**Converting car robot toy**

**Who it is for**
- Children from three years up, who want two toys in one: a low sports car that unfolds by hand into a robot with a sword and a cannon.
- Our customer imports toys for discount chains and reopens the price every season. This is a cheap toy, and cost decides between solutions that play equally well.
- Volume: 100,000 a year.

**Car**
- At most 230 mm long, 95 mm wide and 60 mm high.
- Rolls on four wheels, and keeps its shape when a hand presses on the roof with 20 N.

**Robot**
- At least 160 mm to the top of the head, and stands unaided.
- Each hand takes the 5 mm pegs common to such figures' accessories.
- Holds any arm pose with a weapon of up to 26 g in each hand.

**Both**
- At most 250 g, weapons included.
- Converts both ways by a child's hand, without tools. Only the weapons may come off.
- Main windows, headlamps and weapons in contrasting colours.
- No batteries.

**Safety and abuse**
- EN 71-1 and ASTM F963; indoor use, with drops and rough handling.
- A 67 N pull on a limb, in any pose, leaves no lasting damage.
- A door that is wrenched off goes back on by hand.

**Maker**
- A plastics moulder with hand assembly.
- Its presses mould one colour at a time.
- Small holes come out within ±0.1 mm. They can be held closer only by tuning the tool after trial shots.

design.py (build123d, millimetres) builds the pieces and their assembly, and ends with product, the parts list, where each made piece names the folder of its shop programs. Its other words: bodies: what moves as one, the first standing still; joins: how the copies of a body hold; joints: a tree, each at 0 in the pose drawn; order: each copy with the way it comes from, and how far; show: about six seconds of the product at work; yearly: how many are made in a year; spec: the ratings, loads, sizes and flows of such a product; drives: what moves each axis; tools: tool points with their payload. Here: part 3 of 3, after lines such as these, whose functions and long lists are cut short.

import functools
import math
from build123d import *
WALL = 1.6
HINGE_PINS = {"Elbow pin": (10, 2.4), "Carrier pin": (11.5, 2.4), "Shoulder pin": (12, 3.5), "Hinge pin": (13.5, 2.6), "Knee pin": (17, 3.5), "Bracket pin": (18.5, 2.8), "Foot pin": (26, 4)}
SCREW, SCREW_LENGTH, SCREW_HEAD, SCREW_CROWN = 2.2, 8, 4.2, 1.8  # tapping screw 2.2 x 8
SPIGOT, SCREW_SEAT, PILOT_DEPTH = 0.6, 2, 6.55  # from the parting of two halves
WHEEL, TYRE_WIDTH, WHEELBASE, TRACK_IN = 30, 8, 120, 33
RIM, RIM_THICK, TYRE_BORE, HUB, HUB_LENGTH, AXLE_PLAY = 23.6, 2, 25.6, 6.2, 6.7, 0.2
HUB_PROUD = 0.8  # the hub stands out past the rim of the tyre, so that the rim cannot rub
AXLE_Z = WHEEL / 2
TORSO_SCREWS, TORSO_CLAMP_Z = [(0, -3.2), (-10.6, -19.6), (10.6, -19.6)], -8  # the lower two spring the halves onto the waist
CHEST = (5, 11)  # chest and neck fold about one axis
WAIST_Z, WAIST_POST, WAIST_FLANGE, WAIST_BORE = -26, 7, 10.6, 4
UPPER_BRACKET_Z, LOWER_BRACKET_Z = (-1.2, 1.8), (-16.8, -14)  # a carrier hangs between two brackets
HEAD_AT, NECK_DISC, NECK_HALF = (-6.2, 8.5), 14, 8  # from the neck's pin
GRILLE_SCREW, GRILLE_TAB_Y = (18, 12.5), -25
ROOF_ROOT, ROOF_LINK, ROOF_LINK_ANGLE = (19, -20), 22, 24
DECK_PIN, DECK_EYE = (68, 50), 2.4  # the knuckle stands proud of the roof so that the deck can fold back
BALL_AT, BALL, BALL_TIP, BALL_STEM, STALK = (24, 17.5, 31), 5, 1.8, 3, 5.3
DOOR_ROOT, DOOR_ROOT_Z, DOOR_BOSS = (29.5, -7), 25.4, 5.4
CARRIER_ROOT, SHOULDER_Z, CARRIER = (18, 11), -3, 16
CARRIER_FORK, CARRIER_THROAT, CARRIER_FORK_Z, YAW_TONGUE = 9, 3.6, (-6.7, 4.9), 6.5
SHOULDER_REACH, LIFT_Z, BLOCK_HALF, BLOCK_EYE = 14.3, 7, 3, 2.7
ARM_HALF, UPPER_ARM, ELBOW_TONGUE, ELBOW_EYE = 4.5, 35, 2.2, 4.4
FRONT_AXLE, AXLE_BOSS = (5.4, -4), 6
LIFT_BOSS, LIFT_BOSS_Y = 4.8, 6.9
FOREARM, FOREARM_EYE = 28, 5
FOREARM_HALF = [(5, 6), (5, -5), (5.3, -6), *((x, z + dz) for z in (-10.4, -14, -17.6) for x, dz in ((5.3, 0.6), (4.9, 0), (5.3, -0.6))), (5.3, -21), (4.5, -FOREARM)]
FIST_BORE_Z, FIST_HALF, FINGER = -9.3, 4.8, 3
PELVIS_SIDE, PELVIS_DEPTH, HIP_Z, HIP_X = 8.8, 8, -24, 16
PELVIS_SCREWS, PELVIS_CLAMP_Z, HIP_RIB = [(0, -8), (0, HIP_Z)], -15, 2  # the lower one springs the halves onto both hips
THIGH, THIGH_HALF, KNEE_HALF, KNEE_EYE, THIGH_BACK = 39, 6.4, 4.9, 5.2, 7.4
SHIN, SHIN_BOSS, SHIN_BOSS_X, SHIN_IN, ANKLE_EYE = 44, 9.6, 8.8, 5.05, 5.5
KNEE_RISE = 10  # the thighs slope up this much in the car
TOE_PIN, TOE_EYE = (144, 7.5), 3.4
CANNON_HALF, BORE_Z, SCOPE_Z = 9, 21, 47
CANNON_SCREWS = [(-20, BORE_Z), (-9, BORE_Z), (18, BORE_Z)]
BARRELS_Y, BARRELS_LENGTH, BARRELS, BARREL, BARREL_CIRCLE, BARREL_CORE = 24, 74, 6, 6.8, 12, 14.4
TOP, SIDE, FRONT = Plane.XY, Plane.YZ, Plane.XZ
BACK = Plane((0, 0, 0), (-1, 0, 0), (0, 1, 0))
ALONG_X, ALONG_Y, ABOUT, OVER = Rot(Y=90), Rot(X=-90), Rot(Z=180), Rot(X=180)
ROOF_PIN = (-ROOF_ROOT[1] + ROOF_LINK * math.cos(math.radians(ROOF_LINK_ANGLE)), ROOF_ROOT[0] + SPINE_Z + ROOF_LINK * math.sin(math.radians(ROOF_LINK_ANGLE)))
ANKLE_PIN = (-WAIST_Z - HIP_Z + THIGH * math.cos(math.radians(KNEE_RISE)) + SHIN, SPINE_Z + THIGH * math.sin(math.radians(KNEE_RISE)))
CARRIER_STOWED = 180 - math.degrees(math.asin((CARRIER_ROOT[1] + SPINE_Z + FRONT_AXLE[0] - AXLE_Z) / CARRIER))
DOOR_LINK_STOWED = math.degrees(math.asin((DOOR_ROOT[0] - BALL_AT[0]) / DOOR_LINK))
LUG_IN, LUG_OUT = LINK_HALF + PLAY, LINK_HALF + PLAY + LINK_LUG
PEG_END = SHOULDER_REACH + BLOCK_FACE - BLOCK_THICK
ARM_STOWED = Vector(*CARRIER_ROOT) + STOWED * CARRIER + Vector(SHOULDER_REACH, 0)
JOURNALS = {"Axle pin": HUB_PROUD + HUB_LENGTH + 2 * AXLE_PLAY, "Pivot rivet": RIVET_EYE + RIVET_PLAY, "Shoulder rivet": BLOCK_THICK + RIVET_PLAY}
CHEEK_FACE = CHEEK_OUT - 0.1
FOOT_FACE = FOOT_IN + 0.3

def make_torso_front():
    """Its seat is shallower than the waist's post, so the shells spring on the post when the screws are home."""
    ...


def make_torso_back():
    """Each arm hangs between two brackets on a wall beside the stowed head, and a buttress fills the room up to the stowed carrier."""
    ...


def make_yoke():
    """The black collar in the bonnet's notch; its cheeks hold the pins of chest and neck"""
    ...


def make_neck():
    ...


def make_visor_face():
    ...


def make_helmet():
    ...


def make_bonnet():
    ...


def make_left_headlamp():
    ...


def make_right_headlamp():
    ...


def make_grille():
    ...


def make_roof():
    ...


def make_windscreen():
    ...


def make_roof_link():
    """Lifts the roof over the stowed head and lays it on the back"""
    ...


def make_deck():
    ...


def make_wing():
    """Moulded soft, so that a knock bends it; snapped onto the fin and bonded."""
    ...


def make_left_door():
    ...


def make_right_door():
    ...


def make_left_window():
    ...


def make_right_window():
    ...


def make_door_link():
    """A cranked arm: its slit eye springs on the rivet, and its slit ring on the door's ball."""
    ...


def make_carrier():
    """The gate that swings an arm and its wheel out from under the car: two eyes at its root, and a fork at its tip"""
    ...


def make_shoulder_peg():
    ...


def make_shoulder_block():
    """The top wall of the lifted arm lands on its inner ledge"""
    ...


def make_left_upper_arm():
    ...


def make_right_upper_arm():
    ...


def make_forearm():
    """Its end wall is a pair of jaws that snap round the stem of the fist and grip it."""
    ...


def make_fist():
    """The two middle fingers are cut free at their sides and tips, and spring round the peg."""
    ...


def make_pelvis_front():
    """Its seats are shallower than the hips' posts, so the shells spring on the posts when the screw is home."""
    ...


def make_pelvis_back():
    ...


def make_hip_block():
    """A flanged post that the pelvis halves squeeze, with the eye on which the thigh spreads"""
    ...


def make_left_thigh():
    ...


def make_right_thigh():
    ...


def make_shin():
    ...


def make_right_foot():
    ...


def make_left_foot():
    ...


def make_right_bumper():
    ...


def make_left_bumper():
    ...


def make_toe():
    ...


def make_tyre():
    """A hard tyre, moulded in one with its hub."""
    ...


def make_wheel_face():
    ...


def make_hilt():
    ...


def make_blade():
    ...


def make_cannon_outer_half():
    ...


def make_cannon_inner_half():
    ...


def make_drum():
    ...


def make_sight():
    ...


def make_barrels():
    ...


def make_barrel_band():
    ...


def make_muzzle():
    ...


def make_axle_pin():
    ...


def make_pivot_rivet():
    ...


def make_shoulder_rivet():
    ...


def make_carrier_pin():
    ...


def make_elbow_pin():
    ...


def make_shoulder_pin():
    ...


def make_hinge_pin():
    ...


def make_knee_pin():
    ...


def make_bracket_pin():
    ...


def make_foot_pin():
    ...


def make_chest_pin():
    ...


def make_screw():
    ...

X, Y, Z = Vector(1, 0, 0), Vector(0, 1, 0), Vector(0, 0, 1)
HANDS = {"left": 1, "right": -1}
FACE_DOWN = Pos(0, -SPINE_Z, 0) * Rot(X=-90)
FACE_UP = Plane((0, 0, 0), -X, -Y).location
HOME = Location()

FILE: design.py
def hinge(on, moves, at, axis, seat=None):
    return on, moves, Vector(at), axis, Pos(at) if seat is None else seat


JOINTS = {
    "waist": hinge("pelvis", "torso", (0, 0, 0), -Z, Pos(Z=-WAIST_Z)),
    "chest fold": hinge("torso", "bonnet", (0, *CHEST), X, FACE_DOWN),
    "neck fold": hinge("torso", "neck", (0, *CHEST), -X),
    "head turn": hinge("neck", "head", (0, *HEAD_AT), Z),
    "roof link": hinge("torso", "roof link", (0, *ROOF_ROOT), X),
    "roof tilt": hinge("roof link", "roof", (0, 0, -ROOF_LINK), X, (Pos(0, *ROOF_ROOT) * Rot(X=ROOF_LINK_ANGLE)).inverse() * FACE_DOWN),
    "deck fold": hinge("roof", "deck", (0, *DECK_PIN), X, HOME),
}
for hand, s in HANDS.items():
    front_hub, rear_hub = (s * (TRACK_IN - ARM_STOWED.X), *FRONT_AXLE), (-s * TRACK_IN, WHEELBASE, AXLE_Z)
    for name, (on, moves, *place) in {
        "door link": ("bonnet", "door link", (s * DOOR_ROOT[0], DOOR_ROOT[1], DOOR_ROOT_Z), -s * Z, HOME),
        "door ball": ("door link", "door", (s * BALL_AT[0], *BALL_AT[1:]), X, HOME),
        "carrier": ("torso", "carrier", (s * CARRIER_ROOT[0], CARRIER_ROOT[1], SHOULDER_Z), -s * Z),
        "shoulder yaw": ("carrier", "shoulder peg", (s * CARRIER, 0, 0), s * Z),
        "shoulder swing": ("shoulder peg", "shoulder block", (s * SHOULDER_REACH, 0, 0), -X),
        "shoulder lift": ("shoulder block", "upper arm", (0, 0, LIFT_Z), -s * Y),
        "front axle": ("upper arm", "front wheel", front_hub, X, Pos(front_hub) * Rot(Y=90 * s)),
        "elbow": ("upper arm", "forearm", (0, 0, -UPPER_ARM), -X),
        "wrist": ("forearm", "fist", (0, 0, -FOREARM), s * Z),
        "hip swing": ("pelvis", "hip", (s * HIP_X, 0, HIP_Z), -X),
        "hip spread": ("hip", "thigh", (0, 0, 0), -s * Y),
        "knee": ("thigh", "shin", (0, 0, -THIGH), X),
        "ankle": ("shin", "foot", (0, 0, -SHIN), -X, Pos(Z=-SHIN) * FACE_UP * Pos(s * HIP_X, -ANKLE_PIN[0], -ANKLE_PIN[1])),
        "toe": ("foot", "toe", (-s * HIP_X, *TOE_PIN), -X),
        "rear axle": ("foot", "rear wheel", rear_hub, X, Pos(rear_hub) * Rot(Y=-90 * s)),
    }.items():
        JOINTS[f"{hand} {name}"] = hinge(on if on in ("torso", "bonnet", "pelvis") else f"{hand} {on}", f"{hand} {moves}", *place)
JOINTS["sword grip"] = hinge("left fist", "sword", (0, 0, FIST_BORE_Z), -Y, Pos(Z=FIST_BORE_Z) * Rot(Z=180))
JOINTS["cannon grip"] = hinge("right fist", "cannon", (0, 0, FIST_BORE_Z), -Y, Pos(Z=FIST_BORE_Z) * FACE_UP)


def both(**pairs):
    """Angles of like joints, as one value or as [left, right]."""
    return {f"{hand} {name.replace('_', ' ')}": angle[k] if isinstance(angle, list) else angle for name, angle in pairs.items() for k, hand in enumerate(HANDS)}


def doors(link, out, up=0):
    return both(door_link=link, door_ball=[(out, 0, up), (-out, 0, up)])


# Poses. A ball's angles are its turns about z, y and x.
STRIDE = {
    "chest fold": 115, "neck fold": 3, "roof link": 9, "roof tilt": -2, "deck fold": 164, "waist": -21, "sword grip": 121, "cannon grip": -31,
    **both(door_link=[56, 49], door_ball=[(34, -9, 33), (-26, 1, 25)], carrier=[5, -8], shoulder_yaw=[13, 2], shoulder_swing=[7, 11], shoulder_lift=[4, 0]),
    **both(elbow=[52, 69], wrist=[34, 27], hip_swing=[44, 7], hip_spread=[20, 12], knee=[17, 19], ankle=[88, 83], toe=[42, 70]),
}
SOLES = [("left toe", (3.1, 29.1, -TOE_EYE)), ("left foot", (-39.8, 70.6, 4.95)), ("right toe", (-3.8, 30, 0.1))]
# From robot to car: limbs straight, head in, roof up, waist round, tail shut, arms onto their tabs, and doors and deck last, which lock the car
CONVERSION = [
    {
        "waist": 0, "roof link": 8, "roof tilt": -10, **doors(56, 30, 30), **both(carrier=8, shoulder_yaw=8, shoulder_swing=0, shoulder_lift=0, elbow=0, wrist=0),
        **both(hip_swing=KNEE_RISE, hip_spread=4, knee=KNEE_RISE, toe=180),
    },
    {"neck fold": 180},
    {"roof link": ROOF_LINK_ANGLE, "roof tilt": 0, "chest fold": 100},
    {"waist": -180},
    {"chest fold": 50, **doors(38, 26, 21), **both(carrier=62, shoulder_yaw=68, shoulder_swing=36, ankle=0)},
    {"chest fold": 8, **doors(26, 24, 8), **both(carrier=88, shoulder_yaw=90.8, shoulder_swing=0, hip_spread=0)},
    {"chest fold": 0, **doors(20, 16), **both(carrier=98, shoulder_yaw=100.2)},
    {**doors(15, 10), **both(carrier=CARRIER_STOWED, shoulder_yaw=CARRIER_STOWED)},
    {"deck fold": 0, **doors(0, 0)},
]


def rotation(angles):
    return Rot(Z=angles[0]) * Rot(Y=angles[1]) * Rot(X=angles[2])


def frames(angles, pelvis=HOME):
    """Where each body stands at these angles."""
    at = {"pelvis": pelvis}
    for name, (on, moves, centre, axis, seat) in JOINTS.items():
        angle = angles.get(name, 0)
        turn = rotation(angle) if isinstance(angle, tuple) else Location((0, 0, 0), axis, angle)
        at[moves] = at[on] * Pos(centre) * turn * Pos(-centre) * seat
    return at


def stance():
    """Where the pelvis is when both toes and the left heel are on the floor and the chest faces ahead."""
    at = frames(STRIDE)
    a, b, c = ((at[body] * Pos(point)).position for body, point in SOLES)
    up, across = (b - a).cross(c - a).normalized(), at["torso"].x_axis.direction
    return Plane(up * a.dot(up), across - up * across.dot(up), up).location.inverse()


AT = frames(STRIDE, stance())
CANNON_BARRELS = Pos(0, BARRELS_Y, BORE_Z) * Rot(X=-90) * ABOUT


def sided(body, place=HOME):
    """A place on the left and on the right one of two like bodies; on the right it is turned about."""
    return [AT[f"left {body}"] * place, AT[f"right {body}"] * ABOUT * place]


def paired(body, place=HOME):
    return [AT[f"{hand} {body}"] * place for hand in HANDS]


def screwed(body, plane, centres):
    return [AT[body] * plane.location * Pos(*centre, SCREW_SEAT) for centre in centres]


if __name__ == "__main__":
    carrier, shoulder_peg, shoulder_block, forearm, fist = make_carrier(), make_shoulder_peg(), make_shoulder_block(), make_forearm(), make_fist()
    hip_block, shin, toe, tyre, wheel_face, drum = make_hip_block(), make_shin(), make_toe(), make_tyre(), make_wheel_face(), make_drum()
    door_link, axle_pin, pivot_rivet, shoulder_rivet, screw = make_door_link(), make_axle_pin(), make_pivot_rivet(), make_shoulder_rivet(), make_screw()
    chest_pin, carrier_pin, shoulder_pin, elbow_pin = make_chest_pin(), make_carrier_pin(), make_shoulder_pin(), make_elbow_pin()
    hinge_pin, knee_pin, bracket_pin, foot_pin = make_hinge_pin(), make_knee_pin(), make_bracket_pin(), make_foot_pin()
    wheels = [*paired("front wheel"), *paired("rear wheel")]
    assembly = Compound(children=[
        AT["torso"] * make_torso_front(),  # Torso front-1
        AT["torso"] * make_torso_back(),  # Torso back-1
        AT["torso"] * make_yoke(),  # Yoke-1
        AT["neck"] * make_neck(),  # Neck-1
        AT["head"] * make_visor_face(),  # Visor face-1
        AT["head"] * make_helmet(),  # Helmet-1
        AT["bonnet"] * make_bonnet(),  # Bonnet-1
        AT["bonnet"] * make_grille(),  # Grille-1
        AT["bonnet"] * make_left_headlamp(),  # Left headlamp-1
        AT["bonnet"] * make_right_headlamp(),  # Right headlamp-1
        AT["roof link"] * make_roof_link(),  # Roof link-1
        AT["roof"] * make_roof(),  # Roof-1
        AT["roof"] * make_windscreen(),  # Windscreen-1
        AT["deck"] * make_deck(),  # Deck-1
        AT["deck"] * make_wing(),  # Wing-1
        *[AT[f"{hand} door link"] * Pos(s * DOOR_ROOT[0], DOOR_ROOT[1]) * Rot(Z=s * DOOR_LINK_STOWED) * door_link for hand, s in HANDS.items()],  # Door link
        AT["left door"] * make_left_door(),  # Left door-1
        AT["right door"] * make_right_door(),  # Right door-1
        AT["left door"] * make_left_window(),  # Left window-1
        AT["right door"] * make_right_window(),  # Right window-1
        *[place * carrier for place in sided("carrier")],  # Carrier
        *[place * shoulder_peg for place in sided("shoulder peg")],  # Shoulder peg
        *[place * shoulder_block for place in sided("shoulder block")],  # Shoulder block
        AT["left upper arm"] * make_left_upper_arm(),  # Left upper arm-1
        AT["right upper arm"] * make_right_upper_arm(),  # Right upper arm-1
        *[place * forearm for place in paired("forearm")],  # Forearm
        *[place * fist for place in paired("fist")],  # Fist
        AT["pelvis"] * make_pelvis_front(),  # Pelvis front-1
        AT["pelvis"] * make_pelvis_back(),  # Pelvis back-1
        *[place * hip_block for place in sided("hip")],  # Hip block
        AT["left thigh"] * make_left_thigh(),  # Left thigh-1
        AT["right thigh"] * make_right_thigh(),  # Right thigh-1
        *[place * shin for place in paired("shin")],  # Shin
        AT["left foot"] * make_left_foot(),  # Left foot-1
        AT["right foot"] * make_right_foot(),  # Right foot-1
        AT["left foot"] * make_left_bumper(),  # Left bumper-1
        AT["right foot"] * make_right_bumper(),  # Right bumper-1
        *[place * toe for place in paired("toe")],  # Toe
        *[place * tyre for place in wheels],  # Tyre
        *[place * Pos(Z=TYRE_WIDTH - RIM_THICK) * wheel_face for place in wheels],  # Wheel face
        AT["sword"] * make_hilt(),  # Hilt-1
        AT["sword"] * make_blade(),  # Blade-1
        AT["cannon"] * make_cannon_outer_half(),  # Cannon outer half-1
        AT["cannon"] * make_cannon_inner_half(),  # Cannon inner half-1
        *[AT["cannon"] * Pos(Z=BORE_Z) * Rot(Y=turn) * Pos(X=CANNON_HALF) * drum for turn in (0, 180)],  # Drum
        AT["cannon"] * make_sight(),  # Sight-1
        AT["cannon"] * CANNON_BARRELS * make_barrels(),  # Barrels-1
        AT["cannon"] * CANNON_BARRELS * make_barrel_band(),  # Barrel band-1
        AT["cannon"] * CANNON_BARRELS * make_muzzle(),  # Muzzle-1
        *[place * Pos(Z=-HUB_PROUD - AXLE_PLAY) * axle_pin for place in wheels],  # Axle pin
        AT["neck"] * Pos(0, *HEAD_AT) * pivot_rivet,  # Pivot rivet-1
        *[AT["bonnet"] * Pos(s * DOOR_ROOT[0], DOOR_ROOT[1], DOOR_ROOT_Z) * OVER * pivot_rivet for s in HANDS.values()],  # Pivot rivet
        *[place * shoulder_rivet for place in sided("shoulder peg", Pos(X=PEG_END) * ALONG_X)],  # Shoulder rivet
        *[AT["torso"] * Pos(s * CHEEK_FACE, *CHEST) * Rot(Y=90 * s) * chest_pin for s in HANDS.values()],  # Chest pin
        *[AT["torso"] * Pos(s * CARRIER_ROOT[0], CARRIER_ROOT[1], UPPER_BRACKET_Z[1]) * bracket_pin for s in HANDS.values()],  # Bracket pin
        *[place * carrier_pin for place in sided("carrier", Pos(CARRIER, 0, CARRIER_FORK_Z[0]) * OVER)],  # Carrier pin
        *[place * shoulder_pin for place in paired("upper arm", Pos(Y=LIFT_BOSS_Y) * ALONG_Y)],  # Shoulder pin
        *[place * elbow_pin for place in paired("forearm", Pos(X=FOREARM_HALF[0][0]) * ALONG_X)],  # Elbow pin
        *[place * hinge_pin for place in paired("thigh", Pos(Y=THIGH_BACK) * ALONG_Y)],  # Hinge pin
        AT["torso"] * Pos(LUG_OUT, *ROOF_ROOT) * ALONG_X * hinge_pin,  # Hinge pin-3
        *[AT["roof"] * Pos(LUG_OUT, *centre) * ALONG_X * hinge_pin for centre in (ROOF_PIN, DECK_PIN)],  # Hinge pin
        *[place * knee_pin for place in sided("shin", Pos(X=SHIN_BOSS_X) * ALONG_X)],  # Knee pin
        *[AT[f"{hand} foot"] * Pos(-s * FOOT_FACE, *centre) * Rot(Y=90 * s) * foot_pin for centre in (ANKLE_PIN, TOE_PIN) for hand, s in HANDS.items()],  # Foot pin
        *[place * screw for place in screwed("torso", BACK, TORSO_SCREWS) + screwed("pelvis", BACK, PELVIS_SCREWS) + screwed("cannon", SIDE, CANNON_SCREWS)],  # Screw
        *[AT["bonnet"] * Pos(s * GRILLE_SCREW[0], GRILLE_TAB_Y + WALL, GRILLE_SCREW[1]) * ALONG_Y * screw for s in (1, -1)],  # Screw
    ])


# Pieces: material and finish
RED, ORANGE, BLUE, BLACK = "#e8402a plastic", "#f7941e plastic", "#2b3390 plastic", "#1e1e20 plastic"
SILVER, BRONZE = "silver paint", "#9a8580 paint"
MADE = {
    ("ABS", RED): ["Torso front", "Neck", "Helmet", "Bonnet", "Roof", "Deck", "Left door", "Right door", "Pelvis front", "Pelvis back", "Shin", "Left foot", "Right foot"],
    ("TPU", RED): ["Wing"],
    ("ABS", ORANGE): ["Shoulder block", "Left upper arm", "Right upper arm", "Forearm", "Fist", "Left thigh", "Right thigh"],
    ("ABS", BLUE): ["Hilt", "Cannon outer half", "Cannon inner half", "Barrel band", "Muzzle"],
    ("ABS", BLACK): ["Yoke", "Roof link", "Carrier", "Windscreen", "Left window", "Right window", "Toe", "Tyre"],
    ("ABS", SILVER): ["Visor face", "Left headlamp", "Right headlamp", "Wheel face", "Blade", "Drum", "Sight", "Barrels"],
    ("ABS", BRONZE): ["Grille", "Left bumper", "Right bumper"],
    ("acetal (POM)", BLACK): ["Door link", "Shoulder peg", "Hip block"],
    ("acetal (POM)", RED): ["Torso back"],  # its walls carry the arms, and ABS would yield under a hard pull
    ("cold-heading steel C10C", "nickel"): [*JOURNALS, *HINGE_PINS, "Chest pin"],
}


def numbers(vector):
    return [round(v, 4) for v in vector]


def spot(body, point):
    return numbers((AT[body] * Pos(point)).position)


def way(body, direction):
    return numbers((AT[body] * Pos(direction)).position - AT[body].position)


def ball_move(name, angles):
    """Tilt, lean and turn that take a door from the stride to these angles."""
    on, moves = JOINTS[name][:2]
    stalk = Vector(way(moves, X))
    tilt = stalk.cross(min((X, Y, Z), key=lambda axis: abs(axis.dot(stalk))))
    gimbal = Plane((0, 0, 0), tilt, stalk).location
    turn = gimbal.inverse() * AT[on] * rotation(angles) * rotation(STRIDE[name]).inverse() * AT[on].inverse() * gimbal
    return {f"{name}.{part}": round(angle, 2) for part, angle in zip(("tilt", "lean", "turn"), turn.orientation)}


def from_stride(angles):
    moves = {}
    for name, angle in angles.items():
        moves.update(ball_move(name, angle) if isinstance(angle, tuple) else {name: round(angle - STRIDE.get(name, 0), 2)})
    return moves


def converted(steps):
    """The pose after so many steps of the conversion."""
    return {name: angle for step in CONVERSION[:steps] for name, angle in step.items()}


def joint(name, travel=None, holds_by=None, after=None, **words):
    on, moves, centre, axis, _ = JOINTS[name]
    entry = {"name": name, "type": "hinge", "on": on, "moves": moves, "at": spot(on, centre), "axis": way(on, axis)}
    if travel:
        entry["range"] = [end - STRIDE.get(name, 0) for end in travel]
    if holds_by:
        entry["holds_by"] = holds_by
    if after:
        entry["after"] = from_stride({other: angle for other, angle in after.items() if other != name and angle != STRIDE.get(other, 0)})
    return {**entry, **words}


def put(copy, body=None, direction=None, travel=30):
    copies = [copy] if isinstance(copy, str) else copy
    return {"put": copies, "from": way(body, direction), "travel": travel} if body else {"put": copies}


def group(name, *steps):
    return {"group": name, "steps": list(steps)}


def wheel_steps(body, n):
    return [put(f"@{body}", body, Z), put(f"Axle pin-{n}", body, Z)]


bodies = {
    "pelvis": ["Pelvis front-1", "Pelvis back-1", "Screw-4", "Screw-5"],
    "torso": ["Torso front-1", "Torso back-1", "Yoke-1", "Screw-1", "Screw-2", "Screw-3", "Chest pin-1", "Chest pin-2", "Hinge pin-3", "Bracket pin-1", "Bracket pin-2"],
    "neck": ["Neck-1", "Pivot rivet-1"],
    "head": ["Visor face-1", "Helmet-1"],
    "bonnet": ["Bonnet-1", "Grille-1", "Left headlamp-1", "Right headlamp-1", "Pivot rivet-2", "Pivot rivet-3", "Screw-9", "Screw-10"],
    "roof link": ["Roof link-1"],
    "roof": ["Roof-1", "Windscreen-1", "Hinge pin-4", "Hinge pin-5"],
    "deck": ["Deck-1", "Wing-1"],
    "sword": ["Hilt-1", "Blade-1"],
    "cannon": ["Cannon outer half-1", "Cannon inner half-1", "Drum-1", "Drum-2", "Sight-1", "Barrels-1", "Barrel band-1", "Muzzle-1", "Screw-6", "Screw-7", "Screw-8"],
}
joins = [
    ["Chest pin-1", "Yoke-1", "press"], ["Chest pin-2", "Yoke-1", "press"], ["Hinge pin-3", "Torso back-1", "press"], ["Hinge pin-4", "Roof-1", "press"], ["Hinge pin-5", "Roof-1", "press"],
    ["Pivot rivet-1", "Neck-1", "press"], ["Helmet-1", "Visor face-1", "glue"], ["Windscreen-1", "Roof-1", "glue"], ["Wing-1", "Deck-1", "snap"], ["Wing-1", "Deck-1", "glue"], ["Blade-1", "Hilt-1", "glue"],
    ["Barrel band-1", "Barrels-1", "glue"], ["Muzzle-1", "Barrels-1", "glue"],
    ["Drum-1", "Cannon outer half-1", "glue"], ["Drum-2", "Cannon inner half-1", "glue"], ["Sight-1", "Cannon inner half-1", "glue"],
    *([f"Bracket pin-{n}", "Torso back-1", "press"] for n in (1, 2)),
    *([f"Wheel face-{n}", f"Tyre-{n}", "glue"] for n in (1, 2, 3, 4)),
]
joints = [
    joint("waist", None, ["Pelvis front-1", "Torso front-1"], converted(3), lifted=True),
    joint("chest fold", (0, 115), ["Chest pin-1", "Bonnet-1"], {**converted(4), **doors(46, 55, 90), **both(carrier=12, shoulder_yaw=8, shoulder_lift=55)}, lifted=True),
    joint("neck fold", (-20, 182), ["Chest pin-1", "Neck-1"], converted(1), lifted=True),
    joint("head turn", None, ["Pivot rivet-1", "Visor face-1"]),
    joint("roof link", (0, 47), ["Hinge pin-3", "Roof link-1"], converted(2), lifted=True),
    joint("roof tilt", (-27, 13), ["Hinge pin-4", "Roof link-1"], converted(1), lifted=True),
    joint("deck fold", (0, 182), ["Hinge pin-5", "Deck-1"], converted(6), lifted=True),
]
BALL_RANGES = [{"tilt": [-54, 18], "lean": [-22, 42], "turn": [-36, 88]}, {"tilt": [-28, 36], "lean": [-26, 28], "turn": [-24.7, 94]}]
upright = {"waist": 0, **doors(56, 30, 30), **both(carrier=0, shoulder_yaw=10, shoulder_swing=0, shoulder_lift=0, elbow=0, wrist=0)}
arms_forward = {**upright, **both(shoulder_yaw=0, shoulder_swing=40)}
legs_apart = {**upright, "roof link": ROOF_LINK_ANGLE, "roof tilt": 0, **both(hip_spread=30, knee=10, ankle=88, shoulder_lift=45)}
seated = {**upright, **both(hip_swing=100, hip_spread=22, ankle=88, shoulder_lift=40)}
arms_out = {**converted(6), "chest fold": 15, **doors(25, 46, 110), **both(carrier=0, shoulder_yaw=0, shoulder_swing=30, shoulder_lift=35)}
wings_free = {**converted(4), **both(door_link=43, shoulder_swing=55)}
legs, bonnet_sides, carriers, arms = [], [], [], []
for n, (hand, s) in enumerate(HANDS.items(), 1):
    own = hand.capitalize()
    door, upper_arm, thigh, quarter = (f"{own} {piece}-1" for piece in ("door", "upper arm", "thigh", "foot"))
    bodies.update({f"{hand} {body}": copies for body, copies in {
        "door link": [f"Door link-{n}"],
        "door": [door, f"{own} window-1"],
        "carrier": [f"Carrier-{n}", f"Carrier pin-{n}"],
        "shoulder peg": [f"Shoulder peg-{n}", f"Shoulder rivet-{n}"],
        "shoulder block": [f"Shoulder block-{n}"],
        "upper arm": [upper_arm, f"Shoulder pin-{n}", f"Axle pin-{n}"],
        "front wheel": [f"Tyre-{n}", f"Wheel face-{n}"],
        "forearm": [f"Forearm-{n}", f"Elbow pin-{n}"],
        "fist": [f"Fist-{n}"],
        "hip": [f"Hip block-{n}"],
        "thigh": [thigh, f"Hinge pin-{n}"],
        "shin": [f"Shin-{n}", f"Knee pin-{n}"],
        "foot": [quarter, f"{own} bumper-1", f"Foot pin-{n}", f"Foot pin-{n + 2}", f"Axle pin-{n + 2}"],
        "toe": [f"Toe-{n}"],
        "rear wheel": [f"Tyre-{n + 2}", f"Wheel face-{n + 2}"],
    }.items()})
    for body in ("carrier", "shoulder peg", "upper arm", "forearm", "thigh", "shin", "foot"):
        holder, *fitted = bodies[f"{hand} {body}"]
        joins += [[copy, holder, "glue" if "bumper" in copy else "press"] for copy in fitted]
    joins += [[f"{own} headlamp-1", "Bonnet-1", "glue"], [f"{own} window-1", door, "glue"], [f"Pivot rivet-{n + 1}", "Bonnet-1", "press"], [door, f"Door link-{n}", "snap"], [f"Fist-{n}", f"Forearm-{n}", "snap"]]
    arm_in = {**arms_out, f"{hand} carrier": CARRIER_STOWED, f"{hand} shoulder swing": 56, f"{hand} shoulder lift": 6}
    joints += [
        joint(f"{hand} door link", (-55, 77), [f"Pivot rivet-{n + 1}", f"Door link-{n}"], converted(4), lifted=True),
        joint(f"{hand} door ball", None, [door, f"Door link-{n}"], wings_free, type="ball", axis=way(f"{hand} door", X), range=BALL_RANGES[n - 1], lifted=True),
        joint(f"{hand} carrier", (-8, 106), [f"Bracket pin-{n}", f"Carrier-{n}"], arms_out, lifted=True),
        joint(f"{hand} shoulder yaw", (-3, 106), [f"Carrier pin-{n}", f"Shoulder peg-{n}"], arm_in, lifted=True),
        joint(f"{hand} shoulder swing", (-60, 138), [f"Shoulder rivet-{n}", f"Shoulder block-{n}"], upright),
        joint(f"{hand} shoulder lift", (-3, 100), [f"Shoulder pin-{n}", f"Shoulder block-{n}"], arms_forward),
        joint(f"{hand} front axle"),
        joint(f"{hand} elbow", (-7, 98), [f"Elbow pin-{n}", upper_arm]),
        joint(f"{hand} wrist", None, [f"Fist-{n}", f"Forearm-{n}"]),
        joint(f"{hand} hip swing", (-93, 130), [f"Hip block-{n}", "Pelvis front-1"], legs_apart, lifted=True),
        joint(f"{hand} hip spread", (-9, 57), [f"Hinge pin-{n}", f"Hip block-{n}"], lifted=True),
        joint(f"{hand} knee", (-3, 103), [f"Knee pin-{n}", thigh], seated, lifted=True),
        joint(f"{hand} ankle", (0, 90), [f"Foot pin-{n}", f"Shin-{n}"], lifted=True),
        joint(f"{hand} toe", (33, 198), [f"Foot pin-{n + 2}", f"Toe-{n}"], lifted=True),
        joint(f"{hand} rear axle"),
    ]
    legs += [
        *(group(f"{hand} {end} wheel", put(f"Tyre-{k}"), put(f"Wheel face-{k}", f"{hand} {end} wheel", Z)) for end, k in (("front", n), ("rear", n + 2))),
        group(
            f"{hand} foot", put(quarter), put(f"{own} bumper-1", f"{hand} foot", Y), *wheel_steps(f"{hand} rear wheel", n + 2),
            put(f"Toe-{n}", f"{hand} foot", -Z), put(f"Foot pin-{n + 2}", f"{hand} foot", s * X, 35),
        ),
        group(
            f"{hand} leg", put(thigh), put(f"Hip block-{n}", f"{hand} thigh", -s * X), put(f"Hinge pin-{n}", f"{hand} thigh", Y),
            put(f"Shin-{n}", f"{hand} shin", -Y), put(f"Knee pin-{n}", f"{hand} shin", s * X),
            put(f"@{hand} foot", f"{hand} shin", -Z, 50), put(f"Foot pin-{n}", f"{hand} foot", s * X, 35),
        ),
    ]
    bonnet_sides += [put(f"{own} headlamp-1", "bonnet", Z), *(put(copy, "bonnet", -Z, 40) for copy in (f"Door link-{n}", f"Pivot rivet-{n + 1}"))]
    carriers += [put(f"Carrier-{n}", f"{hand} carrier", s * X), put(f"Bracket pin-{n}", "torso", Z)]
    arms += [
        group(f"{hand} hand", put(f"Forearm-{n}"), put(f"Fist-{n}", f"{hand} forearm", Y)),
        group(f"{hand} shoulder", put(f"Shoulder peg-{n}"), *(put(copy, f"{hand} shoulder peg", s * X) for copy in (f"Shoulder block-{n}", f"Shoulder rivet-{n}"))),
        group(
            f"{hand} arm", put(upper_arm), put(f"@{hand} shoulder", f"{hand} upper arm", -s * X), put(f"Shoulder pin-{n}", f"{hand} upper arm", Y),
            put(f"@{hand} hand", f"{hand} upper arm", -Z), put(f"Elbow pin-{n}", f"{hand} forearm", X), *wheel_steps(f"{hand} front wheel", n),
        ),
        put(f"@{hand} arm", f"{hand} shoulder peg", s * X, 60),
        put(f"Carrier pin-{n}", "torso", -Z),
        group(f"{hand} door", put(door), put(f"{own} window-1", f"{hand} door", s * X)),
        put(f"@{hand} door", f"{hand} door", s * X, 50),
    ]

joints += [
    joint("sword grip", None, ["Hilt-1", "Fist-1"], type="turn-slide", range={"slide": [0, 400], "turn": [-180, 180]}, loose=True),
    joint("cannon grip", None, ["Cannon inner half-1", "Fist-2"], type="turn-slide", range={"slide": [0, 250], "turn": [-129, 132]}, loose=True),
]

product = {
    "name": "Converting car robot toy",
    "yearly": 100000,
    "pieces": {
        **{name: {"folder": name.lower().replace(" ", "_"), "material": material, "finish": finish} for (material, finish), names in MADE.items() for name in names},
        "Screw": {"bought": f"TAPPING {SCREW}x{SCREW_LENGTH}"},
    },
    "bodies": bodies,
    "joins": joins,
    "joints": joints,
    "tools": [{"on": f"Fist-{n}", "at": spot(f"{hand} fist", (0, 0, FIST_BORE_Z)), "payload_kg": 0.026} for n, hand in enumerate(HANDS, 1)],
    "drives": [],  # every axis is moved by hand, and all but the wheels hold by friction
    "order": [
        *legs,
        put("Pelvis front-1"), put("@left leg", "pelvis", Y, 60), put("@right leg", "pelvis", Y, 60), put("Pelvis back-1", "pelvis", Y), put(["Screw-4", "Screw-5"], "pelvis", Y),
        group("chest", put("Torso front-1"), put("Yoke-1", "torso", Y)),
        put("@chest", "torso", -Y), put("Torso back-1", "torso", Y), put(["Screw-1", "Screw-2", "Screw-3"], "torso", Y),
        *carriers,
        group("head", put("Neck-1"), *(put(copy, "head", Z) for copy in ("Visor face-1", "Pivot rivet-1", "Helmet-1"))),
        group("bonnet", put("Bonnet-1"), put("Grille-1", "bonnet", -Z), put(["Screw-9", "Screw-10"], "bonnet", Y, 40), *bonnet_sides),
        put("@bonnet", "torso", -Y, 60), put("@head", "torso", Z), put("Chest pin-1", "torso", X, 40), put("Chest pin-2", "torso", -X, 40),
        put("Roof link-1", "torso", Y), put("Hinge pin-3", "torso", X),
        group("deck", put("Deck-1"), put("Wing-1", "deck", Z)),
        group("roof", put("Roof-1"), put("Windscreen-1", "roof", Z), put("@deck", "roof", Z), put("Hinge pin-5", "roof", X, 40)),
        put("@roof", "roof", Z, 40), put("Hinge pin-4", "roof", X, 40),
        *arms,
        group("sword", put("Hilt-1"), put("Blade-1", "sword", Z)),
        group(
            "cannon", put("Cannon inner half-1"), put("Barrels-1", "cannon", X), put("Cannon outer half-1", "cannon", X), put(["Screw-6", "Screw-7", "Screw-8"], "cannon", X),
            put("Drum-1", "cannon", X), put("Drum-2", "cannon", -X), put("Sight-1", "cannon", Y), put("Barrel band-1", "cannon", Y, 60), put("Muzzle-1", "cannon", Y, 40),
        ),
        put("@sword", "sword", Y, 40), put("@cannon", "cannon", Z),
    ],
    "show": [
        {"move": from_stride({"head turn": 30, **both(shoulder_swing=[70, 45], shoulder_lift=[20, 10], elbow=[30, 45])}), "seconds": 0.8},
        {"move": {"sword grip.slide": 45, "cannon grip.slide": 45, "head turn": 0}, "seconds": 0.5},
        *({"move": from_stride(step), "seconds": 0.5} for step in CONVERSION),
        {"move": both(front_axle=360, rear_axle=-360), "seconds": 0.6},
    ],
    "spec": {"grams": 215},
}
